**Product**
A ring-shaped (toroidal) magnetic core, insulated and ready to wind, sold to makers of current transformers.

**Who needs it, and why**
- Transformer makers wind the secondary directly over it and pass a busbar through the middle.
- Bare cores chip and lose accuracy when wound. Customers want one they can handle and wind as delivered.

**What it must do**
- Serve a 1000/5 A, 5 VA, 50 Hz metering transformer of class 0.2S to IEC 61869-2.
- Protect the meter in a fault: security factor of 5 or less at rated burden.
- Pass an 80 x 10 mm busbar after winding. The winding and its tape build up 4 mm inside the bore.
- Take 200 turns of 1.5 mm2 enamelled wire, each left at 10 N tension, without harm to wire or accuracy.
- Carry its own test result, readable until it is wound.

**Limits**
- Outside diameter at most 140 mm, height at most 30 mm.
- Mass at most 500 g.

**Environment and safety**
- -40 to 130 C, in damp air.
- 3 kV for one minute between winding and core.
- Load-bearing insulation to UL 94 V-0.
- A 100 mm drop on its rim at the bench must not change the test result.

**Business**
- 20,000 a year.
- Factory cost at most EUR 15.
- No service: a damaged unit is replaced.

# The design

**What the brief comes down to**

The secondary has 200 turns. Its burden is 5 VA / (5 A)² = 0.2 ohm, and about 17 m of 1.5 mm2 copper adds another 0.2 ohm. At 5 A the core must therefore induce about 2 V, or 10 mV per turn. Class 0.2S is hardest at the low end: at 10 A primary the ratio error may be 0.75 % and the phase error 30 minutes.

The winding pulls 200 x 10 N = 2000 N down on the outer wall, and as much on the bore wall. Core metal good enough for this class loses permeability under stress, so none of this may reach it.

**Keeping the error small**

1. **An uncut ring.** A cut core could be fitted round a busbar already in place. But a total gap of only 0.02 mm at 0.3 T takes about 3.4 A of magnetising current. That is 0.34 % of the primary, mostly as phase error: some 12 minutes against the 10 allowed at rated current. The ring stays closed, and the busbar has to be threaded through it.

2. **Nanocrystalline iron ribbon.** At 10 A primary the core works at only 3 mT, and holding its excitation to 0.75 %, or 75 mA, takes a relative permeability of about 8000. Silicon steel offers a fraction of that in so weak a field. High-nickel alloy has enough, but the same net section weighs 69.1 cm3 x 0.75 x 8.7 = 451 g, or about 525 g with the case. The nanocrystalline ring weighs 69.1 x 0.75 x 7.25 = 376 g.

3. **100 mm bore, 120 mm outside, 20 mm high.** The gross section is 10 x 20 = 200 mm2, or 150 mm2 net at a stacking factor of 0.75. One turn then gives 4.44 x 50 x 150e-6 = 33 mV at 1 T, so rated load works the core at 0.3 T. Saturation near 1.2 T comes at about four times rated current, which protects the meter. A net section of 200 mm2 would raise that factor to 5.3 and miss the limit.

4. **Two acceptance points for the core.** With one turn, 52 mA must give 1.54 mV and 208 mA must give 20.7 mV. At 10 A primary the core needs only 0.1 mV per turn, so its excitation stays below 52 mA, or 0.52 %. At 200 A it needs 2 mV and stays below 208 mA, or 0.10 %, against 0.2 % allowed.

**Keeping the winding's pull off the ribbon**

5. **A rigid case with a floating core.** An epoxy coat on the ring would be thinner and cheaper, but it shrinks onto the ribbon and the wire then presses on it. Here the core has at least 1.25 mm to each wall and 1 mm to each floor. The wire's pull runs down the case walls and past the core.

6. **Silicone laid wet.** Foam rings would be squeezed by a tall core, stressing it and pushing the case open while the glue cures. Filling the whole room with silicone would press on the core when hot, because silicone expands far more than metal. Six dabs, three on each face, take up the core's tolerance while soft. Each covers 40 degrees, is 1 mm thick on the face and rises 4.2 mm up both sides of the core. The 80-degree spaces between them leave air for expansion.

**Closing the case without clamps or slides**

7. **Two moulded halves with a glued step lap.** Snap hooks need undercuts in the tool and do not keep damp out. A plain butt joint gives a leak path only as long as the wall is thick, under 2 mm. The lap nearly doubles that path, and epoxy closes it.

8. **One seat only.** The cover's outer lip, 2.5 mm high, lands on the trough's shoulder and sets the height. The other lip ends stop 0.2 to 0.5 mm short, so no second seat fights the first and surplus glue has somewhere to go. The seat is about 0.46 mm wide after the lead-in, or 178 mm2, so 2000 N puts 11 MPa on it.

9. **A 0.3 mm glue gap.** This gives 0.6 mm of play on diameter, enough for halves that each vary by 0.2 mm either way. The two lips, about 0.8 mm each, and the gap make up a wall of just under 2 mm at the joint. Both glued faces lean 1 degree, so the gap stays even along the lap.

10. **Outer seam low down.** The trough's outer lip ends 6 mm above the underside. This leaves 17.5 mm of wall clear of the seam and the edge radius for a 15 mm label. The bore seam lies at 11 mm.

11. **Edges of 2 mm radius under the wire.** A sharp edge would cut the enamel. A 0.8 mm radius inside keeps the corner about as thick as the walls.

**Making each piece at 20,000 a year**

- **Cover and trough:** injection moulded in PBT-GF30 V0, which bears 130 C. The cost aim calls for straight-pull tools with no slides, so outside faces have 1 degree of draft and the inside of the channel 0.5 degree. Floors are 1.75 mm and walls 1.7 to 2 mm, so they cool evenly. Each half is gated all round from the bore, so it fills evenly with no weld line; the gate is cut flush because wire passes over it.
- **Core:** ribbon of stock 20 mm width wound on a 100 mm mandrel, spot-welded at its ends, then crystallised in a furnace. Nothing is cut afterwards.
- **Cushions:** metered two-part silicone, 0.9 ml each, cured in place. Moulded pads would need a tool and would not follow the core's tolerance.
- **Label:** 0.2 mm polyester film, 110 x 15 mm, die cut and printed with the test result. Three lines 3 mm high give the serial number and the millivolts measured at 52 mA and at 208 mA.
- **Bought in:** ribbon, silicone, gap-filling epoxy for 130 C, and label film.

**Order of assembly**

1. Wind, weld, anneal and test the core.
2. Lay the cover open side up and put three dabs on its floor.
3. Press the core in with a gauge sleeve that sits on the cover's outer lip, centres the core and stops it 1 mm above the floor. The stiff paste holds it there.
4. Put three dabs on the core's upper face.
5. Run a 1.1 mm bead of epoxy round both cover lips, with a short break in the bore's bead to let air out.
6. Push the trough home by hand in a vee that lines up the halves, then wipe the seams. The wet silicone does not spring back, so no clamp is needed.
7. After the cure, fill the vent and repeat the test, which shows any stress from casing.
8. Print and apply the label.

**Check against the brief**

| Target | Verdict |
|---|---|
| Class 0.2S | To be tested. It holds on paper if the core reaches both acceptance points; the furnace recipe needs proving at this size |
| Security factor 5 or less | About 4 by calculation; to be tested |
| 80 x 10 mm busbar | Met. Its diagonal is 80.6 mm; the 93.5 mm bore less 8 mm of winding leaves 85.5 mm |
| Winding tension | To be tested. The outer seat carries 11 MPa. If the bore lap alone carries its share, about 1.25 mm of parallel bond sees 5.3 MPa, which must hold at 130 C |
| Test result readable until wound | The 110 x 15 mm label has room for its three lines; the print is still to be tested |
| 140 mm outside, 30 mm high | Met: 126.7 mm across the label, 25.5 mm high |
| 500 g | Met: about 450 g |
| -40 to 130 C, damp | Materials chosen for the range; the seal is to be tested |
| 3 kV | To be tested. At least 1.7 mm of plastic away from the laps; at the seams, one lip of about 0.8 mm and the epoxy |
| UL 94 V-0 | V0 grade chosen; its rating at the lips, under 0.8 mm at their tips, is to be confirmed, as are those of the epoxy and silicone |
| 100 mm drop | To be tested. By calculation the core moves 0.64 mm, and one 0.5 mm over size has 1 mm. Still the weakest point |
| EUR 15 | Not costed. Slide-free tools, metered silicone and clamp-free closing serve it |

**The drop.** With an estimated sideways stiffness of 1800 N/mm, the 0.37 J of a 100 mm fall moves the core sqrt(2 x 369 / 1800) = 0.64 mm. A core 0.5 mm over on diameter loses 0.25 mm of its room, so the gap at both walls must exceed 0.64 + 0.25 = 0.89 mm. A gap of 0.75 mm would leave such a core only 0.5 mm, and it might touch. The case has 1.25 mm, which leaves it 1 mm. Thicker silicone yields further unless it is also taller. The dabs therefore rise 4.2 mm beside the core, 3.4 times their thickness there, and are as stiff as dabs 2.5 mm high would be in a 0.75 mm gap. The limits on bore and outside diameter leave room for this, at the cost of some plastic and a longer winding. The stiffness is an estimate, so a dropped unit is tested again, and the case must pass the drop test before release.

**Other trade-offs.** The case cannot be opened, and the busbar must be dead and undone at one end to change a unit.

design.py (build123d, millimetres) builds the pieces and their assembly, and ends with product, the parts list, where each made piece names the folder of its shop programs. Its other words: bodies: what moves as one, the first standing still; joins: how the copies of a body hold; flexible: thin and springy; order: each copy with the way it comes from, and how far; part_of: the larger machine; in_place: wound, tied or threaded where it sits; yearly: how many are made in a year; spec: the ratings, loads, sizes and flows of such a product; tools: tool points with their payload.

FILE: design.py
"""Nanocrystalline current transformer core, cushioned in a bonded two-piece case."""
from math import copysign, degrees, isclose, radians, tan

from build123d import *


# Core: 150 mm2 net at a stacking factor of 0.75, 33 mV a turn at 1 T and 50 Hz
CORE_ID, CORE_OD, CORE_H = 100, 120, 20
HZ, TEST_MA, TEST_MV = 50, (52, 208), (1.54, 20.7)  # excitation of one turn at 0.046 and 0.62 T

# Case
CASE_ID, CASE_OD, CASE_H = 93.5, 126.5, 25.5
EDGE_R = 2  # spares the enamel of the winding
BORE_SEAM_Z, OUTER_SEAM_Z = 11, 5.5  # the cover's shoulders
SEAM_GAP = 0.5  # the short lip of each lap stops this far from the shoulder and leaves room for glue
BORE_RELIEF = 0.2  # only the outer lap seats: air and surplus glue leave by the bore's seam
FLOOR, INSIDE_R, DRAFT, INSIDE_DRAFT = 1.75, 0.8, 1, 0.5
CORE_GAP = 1.25  # least room between core and walls, at both floors: a 100 mm drop takes 0.64 of it
LAP, LIP_T, GLUE_GAP, LEAD_IN, LIP_ROOT_R = 2, 0.85, 0.3, 0.25, 0.5  # tapered step joint in both walls

# Silicone dabs on each face of the core, which rise between it and both walls.
# A rise of at least 3.3 times CORE_GAP keeps them stiff enough for the drop.
CUSHIONS, CUSHION_ARC, CUSHION_RISE = 3, 40, 4.2

# Test label
LABEL_L, LABEL_H, LABEL_Z = 110, 15, 15
LABEL_T, LABEL_CORNER_R = 0.2, 0.5

SLOPE, INSIDE_SLOPE = tan(radians(DRAFT)), tan(radians(INSIDE_DRAFT))
BORE_R, OUTER_R = CASE_ID / 2, CASE_OD / 2
LONG_LIP = LAP + SEAM_GAP
TROUGH_BORE_H = CASE_H - BORE_SEAM_Z - LONG_LIP
TROUGH_OUTER_H = CASE_H - OUTER_SEAM_Z - LONG_LIP
CORE_Z = (CASE_H - CORE_H) / 2
LABEL_R = OUTER_R - (LABEL_Z - OUTER_SEAM_Z - LONG_LIP) * SLOPE


def room(z):
    """Inner and outer radius of the core's room, at height z in either half."""
    gap = CORE_GAP + (z - FLOOR) * INSIDE_SLOPE
    return CORE_ID / 2 - gap, CORE_OD / 2 + gap


def channel(bore_h, outer_h):
    """Drafted ring channel with its floor on z = 0 and its walls up to their shoulders."""
    with BuildPart() as ring:
        with BuildSketch(Plane.XZ) as section:
            Polygon(
                (BORE_R + bore_h * SLOPE, 0),
                (OUTER_R - outer_h * SLOPE, 0),
                (OUTER_R, outer_h),
                (room(outer_h)[1], outer_h),
                (room(FLOOR)[1], FLOOR),
                (room(FLOOR)[0], FLOOR),
                (room(bore_h)[0], bore_h),
                (BORE_R, bore_h),
                align=None,
            )
            fillet(section.vertices().group_by(Axis.Y)[1], INSIDE_R)
            fillet(section.vertices().group_by(Axis.Y)[0], EDGE_R)
        revolve(axis=Axis.Z)
    return ring.part


def circle(half, r, z):
    """The round edge of a case half at that radius and height."""
    return [edge for edge in half.edges().filter_by(GeomType.CIRCLE)
            if isclose(edge.radius, r) and isclose(edge.arc_center.Z, z)]


def add_lip(half, shoulder_z, lap_r, back_r, height):
    """Lip drafted on both faces. The glued face, at lap_r, has a round root and a lead-in."""
    lean = copysign(height * SLOPE, back_r - lap_r)
    with BuildSketch(Plane.XZ, mode=Mode.PRIVATE) as section:
        with Locations(((lap_r + back_r) / 2, shoulder_z)):
            Trapezoid(abs(back_r - lap_r), height, 90 - DRAFT, align=(Align.CENTER, Align.MIN))
    revolve(section.sketch, Axis.Z)
    fillet(circle(half, lap_r, shoulder_z), LIP_ROOT_R)
    chamfer(circle(half, lap_r + lean, shoulder_z + height), LEAD_IN)


def make_trough():
    """Deep half of the case. Its lips are flush with the outside."""
    with BuildPart() as trough:
        add(channel(TROUGH_BORE_H, TROUGH_OUTER_H))
        add_lip(trough, TROUGH_BORE_H, BORE_R + LIP_T, BORE_R, LONG_LIP - BORE_RELIEF)
        add_lip(trough, TROUGH_OUTER_H, OUTER_R - LIP_T, OUTER_R, LAP)
    return trough.part


def make_cover():
    """Shallow half of the case. Its lips enter between those of the trough."""
    shoulder_w = LIP_T - LONG_LIP * SLOPE + GLUE_GAP
    with BuildPart() as cover:
        add(channel(BORE_SEAM_Z, OUTER_SEAM_Z))
        add_lip(cover, BORE_SEAM_Z, BORE_R + shoulder_w, room(BORE_SEAM_Z)[0], LAP)
        add_lip(cover, OUTER_SEAM_Z, OUTER_R - shoulder_w, room(OUTER_SEAM_Z)[1], LONG_LIP)
    return cover.part


def make_core():
    """Ribbon wound on a mandrel, spot-welded at both ends and annealed."""
    with BuildPart() as core:
        with BuildSketch():
            Circle(CORE_OD / 2)
            Circle(CORE_ID / 2, mode=Mode.SUBTRACT)
        extrude(amount=CORE_H)  # all turns as one solid
    return core.part


def make_cushion():
    """Dab of silicone, laid wet: it takes up the core's tolerance and cures with no pressure on it."""
    top = CORE_Z + CUSHION_RISE
    (floor_in, floor_out), (top_in, top_out) = room(FLOOR), room(top)
    with BuildPart() as cushion:
        with BuildSketch(Plane.XZ) as section:
            Polygon((floor_in, FLOOR), (floor_out, FLOOR), (top_out, top), (top_in, top), align=None)
            fillet(section.vertices().group_by(Axis.Y)[0], INSIDE_R)
            with Locations((CORE_ID / 2, CORE_Z)):
                Rectangle((CORE_OD - CORE_ID) / 2, CORE_H, align=Align.MIN, mode=Mode.SUBTRACT)
        revolve(axis=Axis.Z, revolution_arc=CUSHION_ARC)  # square ends
    return cushion.part.rotate(Axis.Z, -CUSHION_ARC / 2)


def make_label():
    """Self-adhesive strip, curved to the outer wall. The origin is the middle of its back."""
    wrap = degrees(LABEL_L / LABEL_R)
    case_axis = Axis((0, LABEL_R, 0), (0, 0, 1))
    with BuildPart() as label:
        with BuildSketch(Plane.YZ, mode=Mode.PRIVATE) as section:
            Rectangle(LABEL_T, LABEL_H, align=(Align.MAX, Align.CENTER))
        revolve(section.sketch.rotate(case_axis, -wrap / 2), case_axis, wrap)
        fillet(label.edges().sort_by(SortBy.LENGTH)[:4], LABEL_CORNER_R)
    return label.part


if __name__ == "__main__":
    cushion = make_cushion()
    from_above = Location((0, 0, CASE_H), (180, 0, 0))
    assembly = Compound(children=[
        Location((0, 0, 0)) * make_cover(),  # Cover-1
        Location((0, 0, CORE_Z)) * make_core(),  # Core-1
        *[face * turn * cushion for face in (Location(), from_above) for turn in PolarLocations(0, CUSHIONS)],  # Cushion
        from_above * make_trough(),  # Trough-1
        Location((0, -LABEL_R, LABEL_Z), (-DRAFT, 0, 0)) * make_label(),  # Label-1
    ])

case_plastic = {"material": "PBT-GF30 V0", "finish": "#dedad0 plastic"}
cushions = [f"Cushion-{n + 1}" for n in range(2 * CUSHIONS)]
lower, upper = cushions[:CUSHIONS], cushions[CUSHIONS:]

product = {
    "name": "Cased nanocrystalline toroidal core 100/120 x 20",
    "yearly": 20000,
    "part_of": "current transformer",
    "pieces": {
        "Cover": {"folder": "cover", **case_plastic},
        "Trough": {"folder": "trough", **case_plastic},
        "Core": {"folder": "core", "material": "nanocrystalline iron ribbon", "finish": "steel"},
        "Cushion": {"folder": "cushion", "material": "silicone", "finish": "white rubber"},
        "Label": {"folder": "label", "material": "polyester film", "finish": "white plastic", "flexible": True},
    },
    "bodies": {"case": ["Cover-1"]},
    "joins": [
        ["Trough-1", "Cover-1", "glue"],  # gap-filling epoxy paste for 130 C, a 1.1 mm bead round each lip of the cover
        *[[dab, "Cover-1", "glue"] for dab in lower],  # the silicone bonds as it cures
        *[[dab, "Core-1", "glue"] for dab in cushions],
        *[[dab, "Trough-1", "glue"] for dab in upper],
        ["Label-1", "Trough-1", "glue"],  # pressure-sensitive adhesive
    ],
    "order": [
        {"put": ["Cover-1"]},
        {"put": lower, "in_place": "poured"},
        # A gauge sleeve on the cover's outer lip centres the core and sets its height; the stiff paste keeps it there.
        {"put": ["Core-1"], "from": [0, 0, 1], "travel": CASE_H},
        {"put": upper, "in_place": "poured"},
        # Pushed home by hand in a vee that lines up the halves; the wet silicone does not spring back.
        # A break in the bore's bead of epoxy lets the air out, and is filled after the cure.
        {"put": ["Trough-1"], "from": [0, 0, 1], "travel": CASE_H},
        {"put": ["Label-1"], "from": [0, -1, 0], "travel": OUTER_R},
    ],
    "spec": {
        "size": [CASE_OD, CASE_OD, CASE_H],
        "grams": 450,  # 376 of them in the core
        "mates": [["Trough-1", f"winding bore {CASE_ID}"]],  # plain bore for the buyer's winding, under no standard
        "swap": {"pull": [0, 0, 1], "grip": "Trough-1", "live": False, "tools": True},  # off the primary, with its winding
        "volts": 720, "amps": 1000, "ka": 60,  # of the 1000/5 A, 5 VA transformer wound on it (0.3 T)
        "hz": HZ,
        "watts_lost": 0.003,  # at most, at 0.5 T
        "cooling": "AN",
        "celsius": [-40, 130],
    },
}
